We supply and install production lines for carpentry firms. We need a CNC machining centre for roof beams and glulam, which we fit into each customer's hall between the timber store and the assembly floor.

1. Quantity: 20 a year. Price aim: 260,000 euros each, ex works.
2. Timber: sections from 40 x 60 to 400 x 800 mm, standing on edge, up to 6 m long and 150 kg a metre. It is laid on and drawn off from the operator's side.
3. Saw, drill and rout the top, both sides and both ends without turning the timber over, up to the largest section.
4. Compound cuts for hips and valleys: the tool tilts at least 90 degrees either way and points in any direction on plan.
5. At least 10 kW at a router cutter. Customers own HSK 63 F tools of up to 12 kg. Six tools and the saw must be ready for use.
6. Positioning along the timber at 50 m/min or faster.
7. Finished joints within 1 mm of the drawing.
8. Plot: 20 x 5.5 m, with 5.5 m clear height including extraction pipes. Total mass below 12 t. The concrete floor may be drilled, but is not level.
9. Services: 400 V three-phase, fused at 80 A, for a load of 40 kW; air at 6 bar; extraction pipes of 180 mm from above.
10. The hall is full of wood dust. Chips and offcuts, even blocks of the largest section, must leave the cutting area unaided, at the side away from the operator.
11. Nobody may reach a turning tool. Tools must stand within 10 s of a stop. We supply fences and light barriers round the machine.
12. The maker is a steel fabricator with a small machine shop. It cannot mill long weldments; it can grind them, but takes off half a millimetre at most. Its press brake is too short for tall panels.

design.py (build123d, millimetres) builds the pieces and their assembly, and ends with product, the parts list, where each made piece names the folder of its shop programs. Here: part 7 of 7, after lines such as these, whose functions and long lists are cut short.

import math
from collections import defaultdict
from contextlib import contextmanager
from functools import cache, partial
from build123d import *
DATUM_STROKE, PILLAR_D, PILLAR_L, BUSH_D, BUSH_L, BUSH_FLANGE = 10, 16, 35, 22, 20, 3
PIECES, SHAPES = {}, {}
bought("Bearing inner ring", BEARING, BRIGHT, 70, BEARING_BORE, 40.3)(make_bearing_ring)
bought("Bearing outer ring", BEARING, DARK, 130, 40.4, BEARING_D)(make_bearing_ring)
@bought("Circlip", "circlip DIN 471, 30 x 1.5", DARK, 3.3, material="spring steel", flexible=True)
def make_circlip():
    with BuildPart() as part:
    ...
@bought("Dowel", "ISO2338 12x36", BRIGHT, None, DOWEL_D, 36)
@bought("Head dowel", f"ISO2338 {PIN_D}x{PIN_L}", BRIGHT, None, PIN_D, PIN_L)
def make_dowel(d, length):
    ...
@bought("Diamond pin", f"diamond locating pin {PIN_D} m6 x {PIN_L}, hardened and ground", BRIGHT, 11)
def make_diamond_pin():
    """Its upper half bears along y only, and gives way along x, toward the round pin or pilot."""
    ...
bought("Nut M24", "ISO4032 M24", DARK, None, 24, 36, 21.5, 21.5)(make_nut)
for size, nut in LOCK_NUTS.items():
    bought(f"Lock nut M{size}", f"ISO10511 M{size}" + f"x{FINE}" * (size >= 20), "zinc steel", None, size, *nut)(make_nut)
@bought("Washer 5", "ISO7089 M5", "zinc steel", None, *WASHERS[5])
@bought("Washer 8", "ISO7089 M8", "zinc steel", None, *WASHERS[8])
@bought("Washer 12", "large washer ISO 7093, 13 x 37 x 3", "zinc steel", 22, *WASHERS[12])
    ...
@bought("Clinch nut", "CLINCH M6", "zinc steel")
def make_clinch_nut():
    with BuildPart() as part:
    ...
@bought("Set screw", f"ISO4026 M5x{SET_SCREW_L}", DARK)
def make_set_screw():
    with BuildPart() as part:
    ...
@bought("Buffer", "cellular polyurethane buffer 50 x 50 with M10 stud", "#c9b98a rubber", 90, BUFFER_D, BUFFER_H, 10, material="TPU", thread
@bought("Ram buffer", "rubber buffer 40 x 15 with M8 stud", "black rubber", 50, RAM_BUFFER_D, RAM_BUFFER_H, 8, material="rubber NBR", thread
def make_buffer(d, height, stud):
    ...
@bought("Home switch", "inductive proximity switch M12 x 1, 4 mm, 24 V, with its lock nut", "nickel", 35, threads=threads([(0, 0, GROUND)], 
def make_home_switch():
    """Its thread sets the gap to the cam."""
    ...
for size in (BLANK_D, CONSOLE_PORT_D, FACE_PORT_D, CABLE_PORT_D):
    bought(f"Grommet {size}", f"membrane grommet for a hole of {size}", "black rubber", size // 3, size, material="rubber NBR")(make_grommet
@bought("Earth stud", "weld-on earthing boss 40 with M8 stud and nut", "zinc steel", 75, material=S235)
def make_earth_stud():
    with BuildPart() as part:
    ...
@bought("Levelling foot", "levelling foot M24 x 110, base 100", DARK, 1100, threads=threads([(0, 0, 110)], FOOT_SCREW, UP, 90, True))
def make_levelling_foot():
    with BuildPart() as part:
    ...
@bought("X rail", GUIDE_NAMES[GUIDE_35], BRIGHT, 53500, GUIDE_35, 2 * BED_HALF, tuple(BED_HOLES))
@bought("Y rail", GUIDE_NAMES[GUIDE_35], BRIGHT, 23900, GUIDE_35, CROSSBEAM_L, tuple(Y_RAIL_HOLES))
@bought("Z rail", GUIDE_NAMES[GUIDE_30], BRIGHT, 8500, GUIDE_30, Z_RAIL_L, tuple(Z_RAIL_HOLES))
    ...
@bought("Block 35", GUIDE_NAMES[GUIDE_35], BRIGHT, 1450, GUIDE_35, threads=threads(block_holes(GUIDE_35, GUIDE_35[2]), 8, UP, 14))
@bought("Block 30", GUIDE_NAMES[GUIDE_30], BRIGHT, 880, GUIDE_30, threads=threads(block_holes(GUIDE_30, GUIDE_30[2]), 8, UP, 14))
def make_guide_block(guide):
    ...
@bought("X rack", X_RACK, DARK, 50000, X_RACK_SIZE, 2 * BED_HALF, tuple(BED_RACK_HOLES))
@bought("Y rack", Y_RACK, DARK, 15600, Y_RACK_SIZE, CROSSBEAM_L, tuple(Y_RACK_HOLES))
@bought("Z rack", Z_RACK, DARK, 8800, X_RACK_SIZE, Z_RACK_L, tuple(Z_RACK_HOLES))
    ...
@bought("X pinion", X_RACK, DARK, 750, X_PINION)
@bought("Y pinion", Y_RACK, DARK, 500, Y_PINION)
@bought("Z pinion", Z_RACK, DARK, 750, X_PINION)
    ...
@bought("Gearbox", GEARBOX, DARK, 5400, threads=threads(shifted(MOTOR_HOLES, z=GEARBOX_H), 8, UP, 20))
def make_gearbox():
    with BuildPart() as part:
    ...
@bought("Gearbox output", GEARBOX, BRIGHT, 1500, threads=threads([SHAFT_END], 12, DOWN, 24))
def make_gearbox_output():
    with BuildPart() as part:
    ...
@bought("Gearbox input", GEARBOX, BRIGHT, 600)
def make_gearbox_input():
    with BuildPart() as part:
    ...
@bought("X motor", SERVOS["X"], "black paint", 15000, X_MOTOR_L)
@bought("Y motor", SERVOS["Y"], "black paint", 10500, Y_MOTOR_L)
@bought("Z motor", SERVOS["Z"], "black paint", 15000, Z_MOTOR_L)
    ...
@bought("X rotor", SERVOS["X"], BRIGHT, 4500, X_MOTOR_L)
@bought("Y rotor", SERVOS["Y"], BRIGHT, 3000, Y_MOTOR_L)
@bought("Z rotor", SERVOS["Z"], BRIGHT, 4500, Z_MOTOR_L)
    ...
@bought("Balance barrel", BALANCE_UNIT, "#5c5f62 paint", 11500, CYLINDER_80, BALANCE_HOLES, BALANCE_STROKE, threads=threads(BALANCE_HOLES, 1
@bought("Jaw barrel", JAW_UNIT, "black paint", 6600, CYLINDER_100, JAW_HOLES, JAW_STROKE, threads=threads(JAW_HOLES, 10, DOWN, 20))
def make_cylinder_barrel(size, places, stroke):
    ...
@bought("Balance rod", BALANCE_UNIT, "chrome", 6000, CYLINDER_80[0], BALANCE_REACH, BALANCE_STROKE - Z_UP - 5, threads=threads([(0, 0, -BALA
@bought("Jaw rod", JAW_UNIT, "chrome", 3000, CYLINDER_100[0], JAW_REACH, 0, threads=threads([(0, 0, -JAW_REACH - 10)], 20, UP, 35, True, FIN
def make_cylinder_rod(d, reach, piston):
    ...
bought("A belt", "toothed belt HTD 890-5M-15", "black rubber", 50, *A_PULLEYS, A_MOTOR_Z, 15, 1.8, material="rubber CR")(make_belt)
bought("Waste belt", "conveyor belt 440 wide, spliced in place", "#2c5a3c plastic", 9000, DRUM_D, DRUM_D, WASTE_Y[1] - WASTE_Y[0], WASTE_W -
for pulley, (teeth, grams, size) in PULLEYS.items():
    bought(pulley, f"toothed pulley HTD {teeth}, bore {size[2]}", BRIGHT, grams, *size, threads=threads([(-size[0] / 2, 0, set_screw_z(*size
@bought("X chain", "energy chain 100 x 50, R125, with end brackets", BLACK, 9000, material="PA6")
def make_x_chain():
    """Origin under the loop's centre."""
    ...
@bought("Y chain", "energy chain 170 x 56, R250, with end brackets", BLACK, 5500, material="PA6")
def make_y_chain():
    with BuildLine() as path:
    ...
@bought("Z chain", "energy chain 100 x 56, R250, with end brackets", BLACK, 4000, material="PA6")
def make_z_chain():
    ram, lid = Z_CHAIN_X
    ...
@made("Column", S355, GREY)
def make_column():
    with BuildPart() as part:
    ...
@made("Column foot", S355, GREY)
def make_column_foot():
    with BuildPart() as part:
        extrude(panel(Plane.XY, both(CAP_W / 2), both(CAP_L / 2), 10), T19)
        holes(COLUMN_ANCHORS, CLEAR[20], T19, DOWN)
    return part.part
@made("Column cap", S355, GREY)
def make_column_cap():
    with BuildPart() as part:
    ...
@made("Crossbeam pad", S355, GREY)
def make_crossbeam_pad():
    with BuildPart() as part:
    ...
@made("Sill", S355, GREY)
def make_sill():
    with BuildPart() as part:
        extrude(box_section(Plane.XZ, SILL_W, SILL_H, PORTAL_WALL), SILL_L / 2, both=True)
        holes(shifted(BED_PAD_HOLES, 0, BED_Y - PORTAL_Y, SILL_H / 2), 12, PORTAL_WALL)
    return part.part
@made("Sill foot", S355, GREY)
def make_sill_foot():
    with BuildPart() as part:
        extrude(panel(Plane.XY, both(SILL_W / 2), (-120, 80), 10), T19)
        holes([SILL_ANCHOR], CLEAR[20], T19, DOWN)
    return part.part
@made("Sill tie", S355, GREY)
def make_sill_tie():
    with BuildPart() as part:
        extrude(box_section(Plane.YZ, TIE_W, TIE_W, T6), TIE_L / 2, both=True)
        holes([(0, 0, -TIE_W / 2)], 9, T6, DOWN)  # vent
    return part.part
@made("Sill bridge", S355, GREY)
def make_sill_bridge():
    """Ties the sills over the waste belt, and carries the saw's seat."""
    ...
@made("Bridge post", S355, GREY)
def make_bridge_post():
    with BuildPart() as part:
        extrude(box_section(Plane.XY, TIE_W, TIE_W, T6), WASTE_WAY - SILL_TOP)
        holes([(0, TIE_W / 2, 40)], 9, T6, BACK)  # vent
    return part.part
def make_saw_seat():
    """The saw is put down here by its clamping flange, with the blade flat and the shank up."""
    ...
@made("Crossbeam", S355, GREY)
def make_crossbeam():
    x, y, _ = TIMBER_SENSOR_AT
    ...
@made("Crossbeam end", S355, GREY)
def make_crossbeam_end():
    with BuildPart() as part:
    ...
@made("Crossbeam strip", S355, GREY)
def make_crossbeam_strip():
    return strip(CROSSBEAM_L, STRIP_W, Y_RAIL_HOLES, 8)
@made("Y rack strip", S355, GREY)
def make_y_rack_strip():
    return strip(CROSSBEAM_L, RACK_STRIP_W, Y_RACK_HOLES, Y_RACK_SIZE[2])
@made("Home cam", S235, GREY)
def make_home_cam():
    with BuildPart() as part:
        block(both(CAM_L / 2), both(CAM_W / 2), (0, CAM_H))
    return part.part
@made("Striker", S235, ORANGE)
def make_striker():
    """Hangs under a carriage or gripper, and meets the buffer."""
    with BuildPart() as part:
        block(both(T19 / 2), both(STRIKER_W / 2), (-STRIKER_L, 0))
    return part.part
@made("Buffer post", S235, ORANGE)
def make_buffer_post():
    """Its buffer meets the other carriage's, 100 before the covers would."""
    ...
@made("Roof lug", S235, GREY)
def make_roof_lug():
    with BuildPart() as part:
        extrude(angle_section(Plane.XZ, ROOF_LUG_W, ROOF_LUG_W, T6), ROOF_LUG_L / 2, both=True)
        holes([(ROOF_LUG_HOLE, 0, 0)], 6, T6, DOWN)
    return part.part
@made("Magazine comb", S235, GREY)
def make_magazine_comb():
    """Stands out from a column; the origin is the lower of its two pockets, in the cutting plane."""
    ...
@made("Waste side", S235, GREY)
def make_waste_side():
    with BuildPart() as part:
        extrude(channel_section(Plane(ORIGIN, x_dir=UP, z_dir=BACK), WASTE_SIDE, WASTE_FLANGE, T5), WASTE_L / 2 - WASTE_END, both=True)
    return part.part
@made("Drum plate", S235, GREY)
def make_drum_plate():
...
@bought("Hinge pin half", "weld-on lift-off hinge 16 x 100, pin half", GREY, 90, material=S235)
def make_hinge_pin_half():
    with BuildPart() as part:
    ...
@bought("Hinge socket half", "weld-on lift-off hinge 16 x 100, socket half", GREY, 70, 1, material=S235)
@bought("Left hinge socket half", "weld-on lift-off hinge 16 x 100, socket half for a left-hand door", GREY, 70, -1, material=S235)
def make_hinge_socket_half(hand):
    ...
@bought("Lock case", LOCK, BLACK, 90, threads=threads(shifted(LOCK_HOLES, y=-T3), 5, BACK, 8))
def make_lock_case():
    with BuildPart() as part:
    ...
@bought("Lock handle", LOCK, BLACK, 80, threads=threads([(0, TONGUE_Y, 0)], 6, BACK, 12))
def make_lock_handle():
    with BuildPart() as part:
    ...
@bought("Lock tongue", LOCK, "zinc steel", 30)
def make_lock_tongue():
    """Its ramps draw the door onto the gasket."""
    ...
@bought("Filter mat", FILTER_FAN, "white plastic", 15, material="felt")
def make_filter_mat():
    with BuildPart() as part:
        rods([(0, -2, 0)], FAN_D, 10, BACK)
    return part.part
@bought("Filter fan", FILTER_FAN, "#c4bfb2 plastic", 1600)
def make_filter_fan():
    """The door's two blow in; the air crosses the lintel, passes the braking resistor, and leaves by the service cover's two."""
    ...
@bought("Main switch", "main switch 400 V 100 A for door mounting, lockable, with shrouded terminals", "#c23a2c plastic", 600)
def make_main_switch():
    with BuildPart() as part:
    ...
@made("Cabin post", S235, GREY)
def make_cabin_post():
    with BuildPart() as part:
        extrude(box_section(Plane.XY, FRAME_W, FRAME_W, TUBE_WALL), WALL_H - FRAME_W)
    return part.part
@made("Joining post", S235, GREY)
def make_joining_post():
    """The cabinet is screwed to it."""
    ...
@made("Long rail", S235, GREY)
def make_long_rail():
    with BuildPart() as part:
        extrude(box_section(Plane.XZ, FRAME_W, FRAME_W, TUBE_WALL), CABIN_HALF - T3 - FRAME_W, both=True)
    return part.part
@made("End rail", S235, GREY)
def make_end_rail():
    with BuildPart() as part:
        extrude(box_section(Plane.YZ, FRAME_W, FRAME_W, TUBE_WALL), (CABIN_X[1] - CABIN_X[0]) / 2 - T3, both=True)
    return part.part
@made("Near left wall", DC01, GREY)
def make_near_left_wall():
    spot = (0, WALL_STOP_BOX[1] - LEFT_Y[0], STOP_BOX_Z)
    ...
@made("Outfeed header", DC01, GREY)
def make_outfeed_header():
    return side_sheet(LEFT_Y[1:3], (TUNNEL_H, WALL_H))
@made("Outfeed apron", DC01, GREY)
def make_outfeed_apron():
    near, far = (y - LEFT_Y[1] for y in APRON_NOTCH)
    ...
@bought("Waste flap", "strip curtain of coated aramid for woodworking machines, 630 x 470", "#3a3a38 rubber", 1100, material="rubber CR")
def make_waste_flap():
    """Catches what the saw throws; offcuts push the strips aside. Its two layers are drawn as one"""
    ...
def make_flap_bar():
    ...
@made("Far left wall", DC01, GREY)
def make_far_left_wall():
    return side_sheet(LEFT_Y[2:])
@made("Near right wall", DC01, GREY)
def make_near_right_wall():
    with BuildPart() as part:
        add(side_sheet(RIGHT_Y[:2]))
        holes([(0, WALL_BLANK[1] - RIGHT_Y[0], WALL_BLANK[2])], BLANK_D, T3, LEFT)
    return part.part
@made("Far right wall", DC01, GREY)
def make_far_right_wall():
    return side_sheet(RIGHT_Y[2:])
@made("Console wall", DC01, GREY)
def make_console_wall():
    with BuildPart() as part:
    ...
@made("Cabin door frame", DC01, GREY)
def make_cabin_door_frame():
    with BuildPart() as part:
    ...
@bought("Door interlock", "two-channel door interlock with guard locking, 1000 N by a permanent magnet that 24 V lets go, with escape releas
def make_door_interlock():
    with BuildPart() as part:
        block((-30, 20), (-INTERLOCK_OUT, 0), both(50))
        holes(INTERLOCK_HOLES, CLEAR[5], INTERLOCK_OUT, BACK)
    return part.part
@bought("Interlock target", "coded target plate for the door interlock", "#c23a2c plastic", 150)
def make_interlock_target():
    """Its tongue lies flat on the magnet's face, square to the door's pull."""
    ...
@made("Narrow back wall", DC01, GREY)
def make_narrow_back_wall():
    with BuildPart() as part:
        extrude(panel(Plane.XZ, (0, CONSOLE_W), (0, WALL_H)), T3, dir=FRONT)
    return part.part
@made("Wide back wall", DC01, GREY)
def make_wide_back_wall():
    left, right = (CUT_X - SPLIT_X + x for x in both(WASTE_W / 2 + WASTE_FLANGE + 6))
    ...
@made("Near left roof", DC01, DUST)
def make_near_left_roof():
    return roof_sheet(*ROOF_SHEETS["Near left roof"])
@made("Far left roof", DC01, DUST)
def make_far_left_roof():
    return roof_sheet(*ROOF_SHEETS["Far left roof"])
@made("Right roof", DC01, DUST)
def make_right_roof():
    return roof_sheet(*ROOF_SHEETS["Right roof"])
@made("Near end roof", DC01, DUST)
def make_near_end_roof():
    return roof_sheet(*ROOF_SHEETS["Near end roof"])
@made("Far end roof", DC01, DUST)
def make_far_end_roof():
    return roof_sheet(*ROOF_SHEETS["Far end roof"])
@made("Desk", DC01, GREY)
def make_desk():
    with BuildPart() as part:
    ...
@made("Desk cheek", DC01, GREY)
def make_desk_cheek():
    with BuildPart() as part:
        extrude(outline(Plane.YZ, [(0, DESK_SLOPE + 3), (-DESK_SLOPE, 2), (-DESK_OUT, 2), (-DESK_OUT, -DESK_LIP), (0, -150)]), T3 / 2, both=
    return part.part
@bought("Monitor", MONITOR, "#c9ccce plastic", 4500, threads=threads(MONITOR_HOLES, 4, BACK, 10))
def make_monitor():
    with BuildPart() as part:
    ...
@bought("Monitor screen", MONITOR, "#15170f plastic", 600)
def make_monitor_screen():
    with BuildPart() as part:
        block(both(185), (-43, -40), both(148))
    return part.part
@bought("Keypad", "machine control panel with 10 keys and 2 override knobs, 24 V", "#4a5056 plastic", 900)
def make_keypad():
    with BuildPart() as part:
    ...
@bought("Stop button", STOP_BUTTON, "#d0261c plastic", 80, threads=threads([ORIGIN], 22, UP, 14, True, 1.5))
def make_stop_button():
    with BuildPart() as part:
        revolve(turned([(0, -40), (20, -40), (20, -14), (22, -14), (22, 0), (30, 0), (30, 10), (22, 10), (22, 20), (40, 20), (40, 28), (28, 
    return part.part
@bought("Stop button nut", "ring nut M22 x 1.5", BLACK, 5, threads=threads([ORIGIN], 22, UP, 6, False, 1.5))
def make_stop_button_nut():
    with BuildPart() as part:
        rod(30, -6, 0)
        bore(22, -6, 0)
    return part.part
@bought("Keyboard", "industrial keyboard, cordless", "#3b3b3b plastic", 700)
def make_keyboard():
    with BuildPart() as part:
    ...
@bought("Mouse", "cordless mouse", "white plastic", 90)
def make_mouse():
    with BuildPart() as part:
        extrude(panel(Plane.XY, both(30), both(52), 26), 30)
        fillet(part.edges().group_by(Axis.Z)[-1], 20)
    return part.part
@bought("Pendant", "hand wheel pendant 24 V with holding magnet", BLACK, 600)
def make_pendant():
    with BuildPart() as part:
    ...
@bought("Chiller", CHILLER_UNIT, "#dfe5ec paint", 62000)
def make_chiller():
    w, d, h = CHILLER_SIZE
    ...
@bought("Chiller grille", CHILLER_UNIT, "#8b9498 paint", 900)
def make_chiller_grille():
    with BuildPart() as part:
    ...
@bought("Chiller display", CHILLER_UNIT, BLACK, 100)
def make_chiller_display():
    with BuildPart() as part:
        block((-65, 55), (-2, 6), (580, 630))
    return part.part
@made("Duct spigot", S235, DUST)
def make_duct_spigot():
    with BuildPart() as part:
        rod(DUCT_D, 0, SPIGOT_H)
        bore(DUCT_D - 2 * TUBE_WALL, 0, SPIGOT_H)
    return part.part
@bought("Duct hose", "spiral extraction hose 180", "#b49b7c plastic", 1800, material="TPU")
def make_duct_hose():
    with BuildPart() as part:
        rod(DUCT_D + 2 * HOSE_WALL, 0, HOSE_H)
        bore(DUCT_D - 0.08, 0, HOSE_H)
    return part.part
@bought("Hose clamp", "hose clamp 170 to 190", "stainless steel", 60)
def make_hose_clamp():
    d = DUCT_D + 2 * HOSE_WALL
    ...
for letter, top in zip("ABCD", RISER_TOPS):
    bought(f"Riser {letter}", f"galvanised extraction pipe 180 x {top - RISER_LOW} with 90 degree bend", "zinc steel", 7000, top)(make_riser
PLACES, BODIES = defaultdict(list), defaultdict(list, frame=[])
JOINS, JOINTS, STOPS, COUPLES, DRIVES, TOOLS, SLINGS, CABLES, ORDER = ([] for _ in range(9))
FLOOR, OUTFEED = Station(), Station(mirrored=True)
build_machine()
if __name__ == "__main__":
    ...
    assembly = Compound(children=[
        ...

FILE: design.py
        *[place * SHAPES["Lock nut M20"]() for place in PLACES["Lock nut M20"]],  # Lock nut M20
        *[place * make_ram_stop() for place in PLACES["Ram stop"]],  # Ram stop
        *[place * SHAPES["Y pinion"]() for place in PLACES["Y pinion"]],  # Y pinion
        *[place * SHAPES["Y motor"]() for place in PLACES["Y motor"]],  # Y motor
        *[place * SHAPES["Y rotor"]() for place in PLACES["Y rotor"]],  # Y rotor
        *[place * make_head_arm() for place in PLACES["Head arm"]],  # Head arm
        *[place * SHAPES["A home switch"]() for place in PLACES["A home switch"]],  # A home switch
        *[place * SHAPES["Screw M4x16"]() for place in PLACES["Screw M4x16"]],  # Screw M4x16
        *[place * SHAPES["A reducer case"]() for place in PLACES["A reducer case"]],  # A reducer case
        *[place * SHAPES["A reducer output"]() for place in PLACES["A reducer output"]],  # A reducer output
        *[place * SHAPES["A reducer input"]() for place in PLACES["A reducer input"]],  # A reducer input
        *[place * SHAPES["Screw M6x40"]() for place in PLACES["Screw M6x40"]],  # Screw M6x40
        *[place * SHAPES["Spindle body"]() for place in PLACES["Spindle body"]],  # Spindle body
        *[place * SHAPES["Spindle cover"]() for place in PLACES["Spindle cover"]],  # Spindle cover
        *[place * SHAPES["Spindle nose"]() for place in PLACES["Spindle nose"]],  # Spindle nose
        *[place * SHAPES["Spindle shaft"]() for place in PLACES["Spindle shaft"]],  # Spindle shaft
        *[place * SHAPES["Head dowel"]() for place in PLACES["Head dowel"]],  # Head dowel
        *[place * make_adapter_plate() for place in PLACES["Adapter plate"]],  # Adapter plate
        *[place * SHAPES["Diamond pin"]() for place in PLACES["Diamond pin"]],  # Diamond pin
        *[place * make_a_hub() for place in PLACES["A hub"]],  # A hub
        *[place * SHAPES["Cable grip"]() for place in PLACES["Cable grip"]],  # Cable grip
        *[place * SHAPES["Screw M8x70"]() for place in PLACES["Screw M8x70"]],  # Screw M8x70
        *[place * SHAPES["A input pulley"]() for place in PLACES["A input pulley"]],  # A input pulley
        *[place * SHAPES["Set screw"]() for place in PLACES["Set screw"]],  # Set screw
        *[place * make_a_cable_way() for place in PLACES["A cable way"]],  # A cable way
        *[place * SHAPES["Way bush"]() for place in PLACES["Way bush"]],  # Way bush
        *[place * SHAPES["A motor"]() for place in PLACES["A motor"]],  # A motor
        *[place * SHAPES["A rotor"]() for place in PLACES["A rotor"]],  # A rotor
        *[place * make_a_motor_plate() for place in PLACES["A motor plate"]],  # A motor plate
        *[place * SHAPES["A motor pulley"]() for place in PLACES["A motor pulley"]],  # A motor pulley
        *[place * SHAPES["A belt"]() for place in PLACES["A belt"]],  # A belt
        *[place * make_arm_cover() for place in PLACES["Arm cover"]],  # Arm cover
        *[place * SHAPES["Screw M5x12"]() for place in PLACES["Screw M5x12"]],  # Screw M5x12
        *[place * make_c_hub() for place in PLACES["C hub"]],  # C hub
        *[place * make_c_housing() for place in PLACES["C housing"]],  # C housing
        *[place * SHAPES["Reducer case"]() for place in PLACES["Reducer case"]],  # Reducer case
        *[place * SHAPES["Reducer output"]() for place in PLACES["Reducer output"]],  # Reducer output
        *[place * SHAPES["Reducer input"]() for place in PLACES["Reducer input"]],  # Reducer input
        *[place * SHAPES["Lip seal"]() for place in PLACES["Lip seal"]],  # Lip seal
        *[place * SHAPES["C motor"]() for place in PLACES["C motor"]],  # C motor
        *[place * SHAPES["C rotor"]() for place in PLACES["C rotor"]],  # C rotor
        *[place * make_c_cable_way() for place in PLACES["C cable way"]],  # C cable way
        *[place * SHAPES["Screw M8x35"]() for place in PLACES["Screw M8x35"]],  # Screw M8x35
        *[place * SHAPES["Saw arbor"]() for place in PLACES["Saw arbor"]],  # Saw arbor
        *[place * SHAPES["Saw blade"]() for place in PLACES["Saw blade"]],  # Saw blade
        *[place * SHAPES["Saw flange"]() for place in PLACES["Saw flange"]],  # Saw flange
        *[place * make_saw_seat() for place in PLACES["Saw seat"]],  # Saw seat
        *[place * SHAPES["Screw M8x20"]() for place in PLACES["Screw M8x20"]],  # Screw M8x20
        *[place * SHAPES["Saw sensor"]() for place in PLACES["Saw sensor"]],  # Saw sensor
        *[place * SHAPES["Timber sensor"]() for place in PLACES["Timber sensor"]],  # Timber sensor
        *[place * make_soffit() for place in PLACES["Soffit"]],  # Soffit
        *[place * make_tower_wall() for place in PLACES["Tower wall"]],  # Tower wall
        *[place * make_cabinet_face() for place in PLACES["Cabinet face"]],  # Cabinet face
        *[place * make_cabinet_back() for place in PLACES["Cabinet back"]],  # Cabinet back
        *[place * make_tower_floor() for place in PLACES["Tower floor"]],  # Tower floor
        *[place * make_panel_stud() for place in PLACES["Panel stud"]],  # Panel stud
        *[place * make_door_frame() for place in PLACES["Door frame"]],  # Door frame
        *[place * make_mounting_plate() for place in PLACES["Mounting plate"]],  # Mounting plate
        *[place * SHAPES["Servo drive"]() for place in PLACES["Servo drive"]],  # Servo drive
        *[place * SHAPES["CNC unit"]() for place in PLACES["CNC unit"]],  # CNC unit
        *[place * SHAPES["Safety relay"]() for place in PLACES["Safety relay"]],  # Safety relay
        *[place * SHAPES["Speed monitor"]() for place in PLACES["Speed monitor"]],  # Speed monitor
        *[place * SHAPES["Power supply"]() for place in PLACES["Power supply"]],  # Power supply
        *[place * SHAPES["Inverter"]() for place in PLACES["Inverter"]],  # Inverter
        *[place * SHAPES["Supply breaker"]() for place in PLACES["Supply breaker"]],  # Supply breaker
        *[place * SHAPES["Motor starter"]() for place in PLACES["Motor starter"]],  # Motor starter
        *[place * SHAPES["Main fuses"]() for place in PLACES["Main fuses"]],  # Main fuses
        *[place * SHAPES["Mains filter"]() for place in PLACES["Mains filter"]],  # Mains filter
        *[place * SHAPES["Contactor"]() for place in PLACES["Contactor"]],  # Contactor
        *[place * SHAPES["Terminal strip"]() for place in PLACES["Terminal strip"]],  # Terminal strip
        *[place * make_service_frame() for place in PLACES["Service frame"]],  # Service frame
        *[place * SHAPES["Clinch nut"]() for place in PLACES["Clinch nut"]],  # Clinch nut
        *[place * make_air_plate() for place in PLACES["Air plate"]],  # Air plate
        *[place * SHAPES["Air unit"]() for place in PLACES["Air unit"]],  # Air unit
        *[place * SHAPES["Dump valve"]() for place in PLACES["Dump valve"]],  # Dump valve
        *[place * SHAPES["Valve block"]() for place in PLACES["Valve block"]],  # Valve block
        *[place * SHAPES["Grease pump"]() for place in PLACES["Grease pump"]],  # Grease pump
        *[place * SHAPES["Balance receiver"]() for place in PLACES["Balance receiver"]],  # Balance receiver
        *[place * SHAPES["Braking resistor"]() for place in PLACES["Braking resistor"]],  # Braking resistor
        *[place * make_cabinet_roof() for place in PLACES["Cabinet roof"]],  # Cabinet roof
        *[place * SHAPES["Tunnel lamp"]() for place in PLACES["Tunnel lamp"]],  # Tunnel lamp
        *[place * SHAPES["Grommet 40"]() for place in PLACES["Grommet 40"]],  # Grommet 40
        *[place * make_service_cover() for place in PLACES["Service cover"]],  # Service cover
        *[place * SHAPES["Filter fan"]() for place in PLACES["Filter fan"]],  # Filter fan
        *[place * SHAPES["Filter mat"]() for place in PLACES["Filter mat"]],  # Filter mat
        *[place * SHAPES["Screw M6x12"]() for place in PLACES["Screw M6x12"]],  # Screw M6x12
        *[place * make_bed_beam() for place in PLACES["Bed beam"]],  # Bed beam
        *[place * make_bed_strip() for place in PLACES["Bed strip"]],  # Bed strip
        *[place * make_x_rack_strip() for place in PLACES["X rack strip"]],  # X rack strip
        *[place * make_inner_fence() for place in PLACES["Inner fence"]],  # Inner fence
        *[place * make_bed_end() for place in PLACES["Bed end"]],  # Bed end
        *[place * make_outer_fence() for place in PLACES["Outer fence"]],  # Outer fence
        *[place * make_bed_pad() for place in PLACES["Bed pad"]],  # Bed pad
        *[place * make_bed_shoulder() for place in PLACES["Bed shoulder"]],  # Bed shoulder
        *[place * make_base_deck() for place in PLACES["Base deck"]],  # Base deck
        *[place * make_middle_base_deck() for place in PLACES["Middle base deck"]],  # Middle base deck
        *[place * make_inner_base_tube() for place in PLACES["Inner base tube"]],  # Inner base tube
        *[place * make_outer_base_tube() for place in PLACES["Outer base tube"]],  # Outer base tube
        *[place * make_base_bulkhead() for place in PLACES["Base bulkhead"]],  # Base bulkhead
        *[place * make_base_back() for place in PLACES["Base back"]],  # Base back
        *[place * make_foot_bracket() for place in PLACES["Foot bracket"]],  # Foot bracket
        *[place * make_arm_pad() for place in PLACES["Arm pad"]],  # Arm pad
        *[place * make_tray_rib() for place in PLACES["Tray rib"]],  # Tray rib
        *[place * make_entry_tray() for place in PLACES["Entry tray"]],  # Entry tray
        *[place * make_box_plate() for place in PLACES["Box plate"]],  # Box plate
        *[place * make_chain_trough() for place in PLACES["Chain trough"]],  # Chain trough
        *[place * SHAPES["Levelling foot"]() for place in PLACES["Levelling foot"]],  # Levelling foot
        *[place * SHAPES["Nut M24"]() for place in PLACES["Nut M24"]],  # Nut M24
        *[place * SHAPES["X rail"]() for place in PLACES["X rail"]],  # X rail
        *[place * SHAPES["X rack"]() for place in PLACES["X rack"]],  # X rack
        *[place * SHAPES["Terminal box"]() for place in PLACES["Terminal box"]],  # Terminal box
        *[place * SHAPES["Jaw valve"]() for place in PLACES["Jaw valve"]],  # Jaw valve
        *[place * make_gripper_sled() for place in PLACES["Gripper sled"]],  # Gripper sled
        *[place * make_gripper_post() for place in PLACES["Gripper post"]],  # Gripper post
        *[place * make_gripper_back() for place in PLACES["Gripper back"]],  # Gripper back
        *[place * make_stay_strap() for place in PLACES["Stay strap"]],  # Stay strap
        *[place * make_stay_side() for place in PLACES["Stay side"]],  # Stay side
        *[place * make_gripper_jib() for place in PLACES["Gripper jib"]],  # Gripper jib
        *[place * make_jib_strip() for place in PLACES["Jib strip"]],  # Jib strip
        *[place * make_cylinder_ear() for place in PLACES["Cylinder ear"]],  # Cylinder ear
        *[place * make_gripper_chain_plate() for place in PLACES["Gripper chain plate"]],  # Gripper chain plate
        *[place * SHAPES["Pillar bush"]() for place in PLACES["Pillar bush"]],  # Pillar bush
        *[place * make_jaw_pad() for place in PLACES["Jaw pad"]],  # Jaw pad
        *[place * SHAPES["Jaw pillar"]() for place in PLACES["Jaw pillar"]],  # Jaw pillar
        *[place * SHAPES["Datum barrel"]() for place in PLACES["Datum barrel"]],  # Datum barrel
        *[place * SHAPES["Datum rod"]() for place in PLACES["Datum rod"]],  # Datum rod
        *[place * SHAPES["Jaw sensor"]() for place in PLACES["Jaw sensor"]],  # Jaw sensor
        *[place * SHAPES["Jaw rail"]() for place in PLACES["Jaw rail"]],  # Jaw rail
        *[place * SHAPES["X pinion"]() for place in PLACES["X pinion"]],  # X pinion
        *[place * SHAPES["X motor"]() for place in PLACES["X motor"]],  # X motor
        *[place * SHAPES["X rotor"]() for place in PLACES["X rotor"]],  # X rotor
        *[place * SHAPES["Jaw barrel"]() for place in PLACES["Jaw barrel"]],  # Jaw barrel
        *[place * SHAPES["Jaw rod"]() for place in PLACES["Jaw rod"]],  # Jaw rod
        *[place * SHAPES["Screw M10x30"]() for place in PLACES["Screw M10x30"]],  # Screw M10x30
        *[place * make_jaw_slide() for place in PLACES["Jaw slide"]],  # Jaw slide
        *[place * make_jaw_plate() for place in PLACES["Jaw plate"]],  # Jaw plate
        *[place * make_jaw_rib() for place in PLACES["Jaw rib"]],  # Jaw rib
        *[place * make_jaw_lug() for place in PLACES["Jaw lug"]],  # Jaw lug
        *[place * SHAPES["Screw M12x35"]() for place in PLACES["Screw M12x35"]],  # Screw M12x35
        *[place * SHAPES["X chain"]() for place in PLACES["X chain"]],  # X chain
        *[place * make_roller_axle() for place in PLACES["Roller axle"]],  # Roller axle
        *[place * make_roller() for place in PLACES["Roller"]],  # Roller
        *[place * SHAPES["Bearing inner ring"]() for place in PLACES["Bearing inner ring"]],  # Bearing inner ring
        *[place * SHAPES["Bearing outer ring"]() for place in PLACES["Bearing outer ring"]],  # Bearing outer ring
        *[place * SHAPES["Circlip"]() for place in PLACES["Circlip"]],  # Circlip
        *[place * make_inner_outfeed_fence() for place in PLACES["Inner outfeed fence"]],  # Inner outfeed fence
        *[place * make_outer_outfeed_fence() for place in PLACES["Outer outfeed fence"]],  # Outer outfeed fence
        *[place * make_cross_arm() for place in PLACES["Cross arm"]],  # Cross arm
        *[place * make_arm_leg() for place in PLACES["Arm leg"]],  # Arm leg
        *[place * make_arm_post() for place in PLACES["Arm post"]],  # Arm post
        *[place * make_leg_plate() for place in PLACES["Leg plate"]],  # Leg plate
        *[place * make_timber_stop() for place in PLACES["Timber stop"]],  # Timber stop
        *[place * make_arm_cap() for place in PLACES["Arm cap"]],  # Arm cap
        *[place * make_skid() for place in PLACES["Skid"]],  # Skid
        *[place * SHAPES["Roller track"]() for place in PLACES["Roller track"]],  # Roller track
        *[place * make_outfeed_arm() for place in PLACES["Outfeed arm"]],  # Outfeed arm
        *[place * make_outfeed_leg() for place in PLACES["Outfeed leg"]],  # Outfeed leg
        *[place * SHAPES["Waste flap"]() for place in PLACES["Waste flap"]],  # Waste flap
        *[place * make_flap_bar() for place in PLACES["Flap bar"]],  # Flap bar
        *[place * SHAPES["Press barrel"]() for place in PLACES["Press barrel"]],  # Press barrel
        *[place * SHAPES["Press slide"]() for place in PLACES["Press slide"]],  # Press slide
        *[place * make_press_plate() for place in PLACES["Press plate"]],  # Press plate
        *[place * make_press_arm() for place in PLACES["Press arm"]],  # Press arm
        *[place * make_cover_end() for place in PLACES["Cover end"]],  # Cover end
        *[place * make_carriage_lid() for place in PLACES["Carriage lid"]],  # Carriage lid
        *[place * make_chain_hood() for place in PLACES["Chain hood"]],  # Chain hood
        *[place * make_chain_anchor() for place in PLACES["Chain anchor"]],  # Chain anchor
        *[place * make_cover_side() for place in PLACES["Cover side"]],  # Cover side
        *[place * SHAPES["Z chain"]() for place in PLACES["Z chain"]],  # Z chain
        *[place * SHAPES["Screw M6x20"]() for place in PLACES["Screw M6x20"]],  # Screw M6x20
        *[place * SHAPES["Lock nut M6"]() for place in PLACES["Lock nut M6"]],  # Lock nut M6
        *[place * SHAPES["Y chain"]() for place in PLACES["Y chain"]],  # Y chain
        *[place * make_collar() for place in PLACES["Collar"]],  # Collar
        *[place * SHAPES["Blind roll"]() for place in PLACES["Blind roll"]],  # Blind roll
        *[place * SHAPES["End blind"]() for place in PLACES["End blind"]],  # End blind
        *[place * make_blind_bar() for place in PLACES["Blind bar"]],  # Blind bar
        *[place * make_cabinet_door() for place in PLACES["Cabinet door"]],  # Cabinet door
        *[place * SHAPES["Hinge socket half"]() for place in PLACES["Hinge socket half"]],  # Hinge socket half
        *[place * make_door_rib() for place in PLACES["Door rib"]],  # Door rib
        *[place * SHAPES["Door gasket"]() for place in PLACES["Door gasket"]],  # Door gasket
        *[place * SHAPES["Main switch"]() for place in PLACES["Main switch"]],  # Main switch
        *[place * make_cabinet_pane() for place in PLACES["Cabinet pane"]],  # Cabinet pane
        *[place * SHAPES["Washer 5"]() for place in PLACES["Washer 5"]],  # Washer 5
        *[place * SHAPES["Lock case"]() for place in PLACES["Lock case"]],  # Lock case
        *[place * SHAPES["Lock handle"]() for place in PLACES["Lock handle"]],  # Lock handle
        *[place * SHAPES["Lock tongue"]() for place in PLACES["Lock tongue"]],  # Lock tongue
        *[place * make_cabin_door() for place in PLACES["Cabin door"]],  # Cabin door
        *[place * SHAPES["Left hinge socket half"]() for place in PLACES["Left hinge socket half"]],  # Left hinge socket half
        *[place * make_door_stile() for place in PLACES["Door stile"]],  # Door stile
        *[place * make_door_rail() for place in PLACES["Door rail"]],  # Door rail
        *[place * SHAPES["Cabin gasket"]() for place in PLACES["Cabin gasket"]],  # Cabin gasket
        *[place * SHAPES["Interlock target"]() for place in PLACES["Interlock target"]],  # Interlock target
        *[place * SHAPES["Screw M5x40"]() for place in PLACES["Screw M5x40"]],  # Screw M5x40
        *[place * make_cabin_pane() for place in PLACES["Cabin pane"]],  # Cabin pane
        *[place * make_low_cabin_pane() for place in PLACES["Low cabin pane"]],  # Low cabin pane
        *[place * make_cable_duct() for place in PLACES["Cable duct"]],  # Cable duct
        *[place * SHAPES["Chiller"]() for place in PLACES["Chiller"]],  # Chiller
        *[place * SHAPES["Chiller grille"]() for place in PLACES["Chiller grille"]],  # Chiller grille
        *[place * SHAPES["Chiller display"]() for place in PLACES["Chiller display"]],  # Chiller display
        *[place * SHAPES["Duct hose"]() for place in PLACES["Duct hose"]],  # Duct hose
        *[place * SHAPES["Hose clamp"]() for place in PLACES["Hose clamp"]],  # Hose clamp
        *[place * SHAPES["Riser A"]() for place in PLACES["Riser A"]],  # Riser A
        *[place * SHAPES["Riser B"]() for place in PLACES["Riser B"]],  # Riser B
        *[place * SHAPES["Riser C"]() for place in PLACES["Riser C"]],  # Riser C
        *[place * SHAPES["Riser D"]() for place in PLACES["Riser D"]],  # Riser D
    ])

    product = {
        "name": "Timber machining centre",
        "yearly": 20,
        "pieces": PIECES,
        "bodies": dict(BODIES),
        "joins": JOINS,
        "joints": JOINTS,
        "stops": STOPS,
        "couples": COUPLES,
        "drives": DRIVES,
        "tools": TOOLS,
        "slings": SLINGS,
        # It takes timber 30 to 450 wide and from 40 high. An upright auger clears 826 of height, and the saw parts 400 x 800 from both sides.
        # The CNC limits the feed force to 2 kN while one gripper holds, so that the timber does not slip.
        # The hall's fence and light barriers round the conveyors are left out
        # Supply: 400 V three-phase, 80 A, in 25 mm2 by the main switch, the main fuses and the filter; the contactor feeds the terminal strip.
        #   Its fuses: 35 A on 6 mm2 to each inverter; 16 A on 1.5 mm2 to each servo drive, the chiller and the drum motor's starter. The power supply has its own 6 A breaker.
        #   24 V, 40 A from the power supply. Its fuses: 16 A on 2.5 mm2 to the drives' controls and the ten brakes; 13 A on 1.5 mm2 to CNC, safety relay, speed monitor,
    #   coils, valves, grease pump, monitor and sensors; 4 A to each of the four fans and the lamp.
        #   Air: 6 bar by the air unit and the dump valve to the valve block (spindles, pressure rollers, jaws); the receiver holds 5.5 bar under both balance pistons.
        # Servo drives 1 to 4: Y1, Z1, C1, A1; 5 to 8: Y2, Z2, C2, A2; 9 and 10: X1, X2. One hybrid cable each carries power, encoder and brake.
        # Inverters 1 and 2: the spindles, with a cable, a signal lead, an air hose for the drawbar and two coolant hoses from the chiller each. A head's leads part at its plug.
        # The drives share a DC link, and brake into the resistor of inverter 1, which stands in the far tower.
        # CNC outputs: valve block, jaw valves, motor starter, grease pump.
        # CNC inputs: the Y, Z, C and A home switches by each carriage's sensor board; X home switches, jaw sensors and the jaws' position and pressure switches by the terminal boxes;
        #   the pressure rollers' switches by the valve block; drawbar and tool sensors by the speed monitor; keypad and pendant; the timber sensor, which finds each timber's end.
        # Earth: from the supply to the cabinet's stud, and on to the earth bar, the door and the portal; each motor by a core of its cable.
        # Safety relay, in: the console's stop button, five stop boxes, door interlock, speed monitor, and the hall's two light barriers.
        #   Out, at once: every drive brakes under power (stop category 1), and the dump valve vents; check valves and locks keep jaws and pressure rollers where they are.
        #   Out, after 0.5 s: safe torque off and brakes of the ten servos. After 8 s: safe torque off of the spindles, and the contactor. The saw stops in 6 s.
        # Speed monitor: keeps the cabin door locked until both spindles stand, and trips above 2500 rpm on spindle 2 unless the saw sensor finds the saw on its seat.
        "cables": CABLES,
        "carries": [{"on": ["Roller-19"], "newtons": 2250}],  # three times a roller's share of a timber of 150 kg a metre
        # The machine is bolted down: the floor holds the anchored plates, and carries the beds' levelling feet.
        # The wedge anchors, M20 at the portal and M12 at arms and tunnels, are set in the hall's concrete on site and are left out
        "stands": False,
        "mounted": [f"{name}-{k + 1}" for name in ("Column foot", "Sill foot", "Anchor plate", "Levelling foot") for k in range(len(PLACES[name]))],
        "order": ORDER,
        "tolerances": {"together": [["Column cap", "Crossbeam pad"]]},  # the dowel holes are reamed through both, once the crossbeam is aligned
        "show": [
            {"move": {"datum 1": DATUM_STROKE, "jaw 1": 275, "datum 2": DATUM_STROKE, "jaw 2": 275, "X1": 1500, "X2": 1500, "Z1": -535}, "seconds": 1.2},
            {"move": {"X1": 0, "press 1": -740, "press 2": -740, "Y1": 1100, "spindle 1": 720}, "seconds": 1.2},
            {"move": {"A1": 60, "C1": 45, "Z1": -610, "spindle 1": 1440}, "seconds": 1},
            {"move": {"A1": 0, "C1": 0, "Y1": 0, "Z1": -535, "A2": 90, "C2": 90}, "seconds": 1.2},
            {"move": {"Y2": -1900, "Z2": -650, "spindle 2": 1440, "waste drum": 720}, "seconds": 1.4},
            {"move": {"Y2": 0, "Z2": 0, "A2": 0, "C2": 0, "X2": 0, "press 1": 0, "press 2": 0, "jaw 1": 0, "datum 1": 0, "jaw 2": 0, "datum 2": 0}, "seconds": 1.2}],
        "spec": {"grams": 10_700_000, "volts": 400, "watts": 40_000},
    }
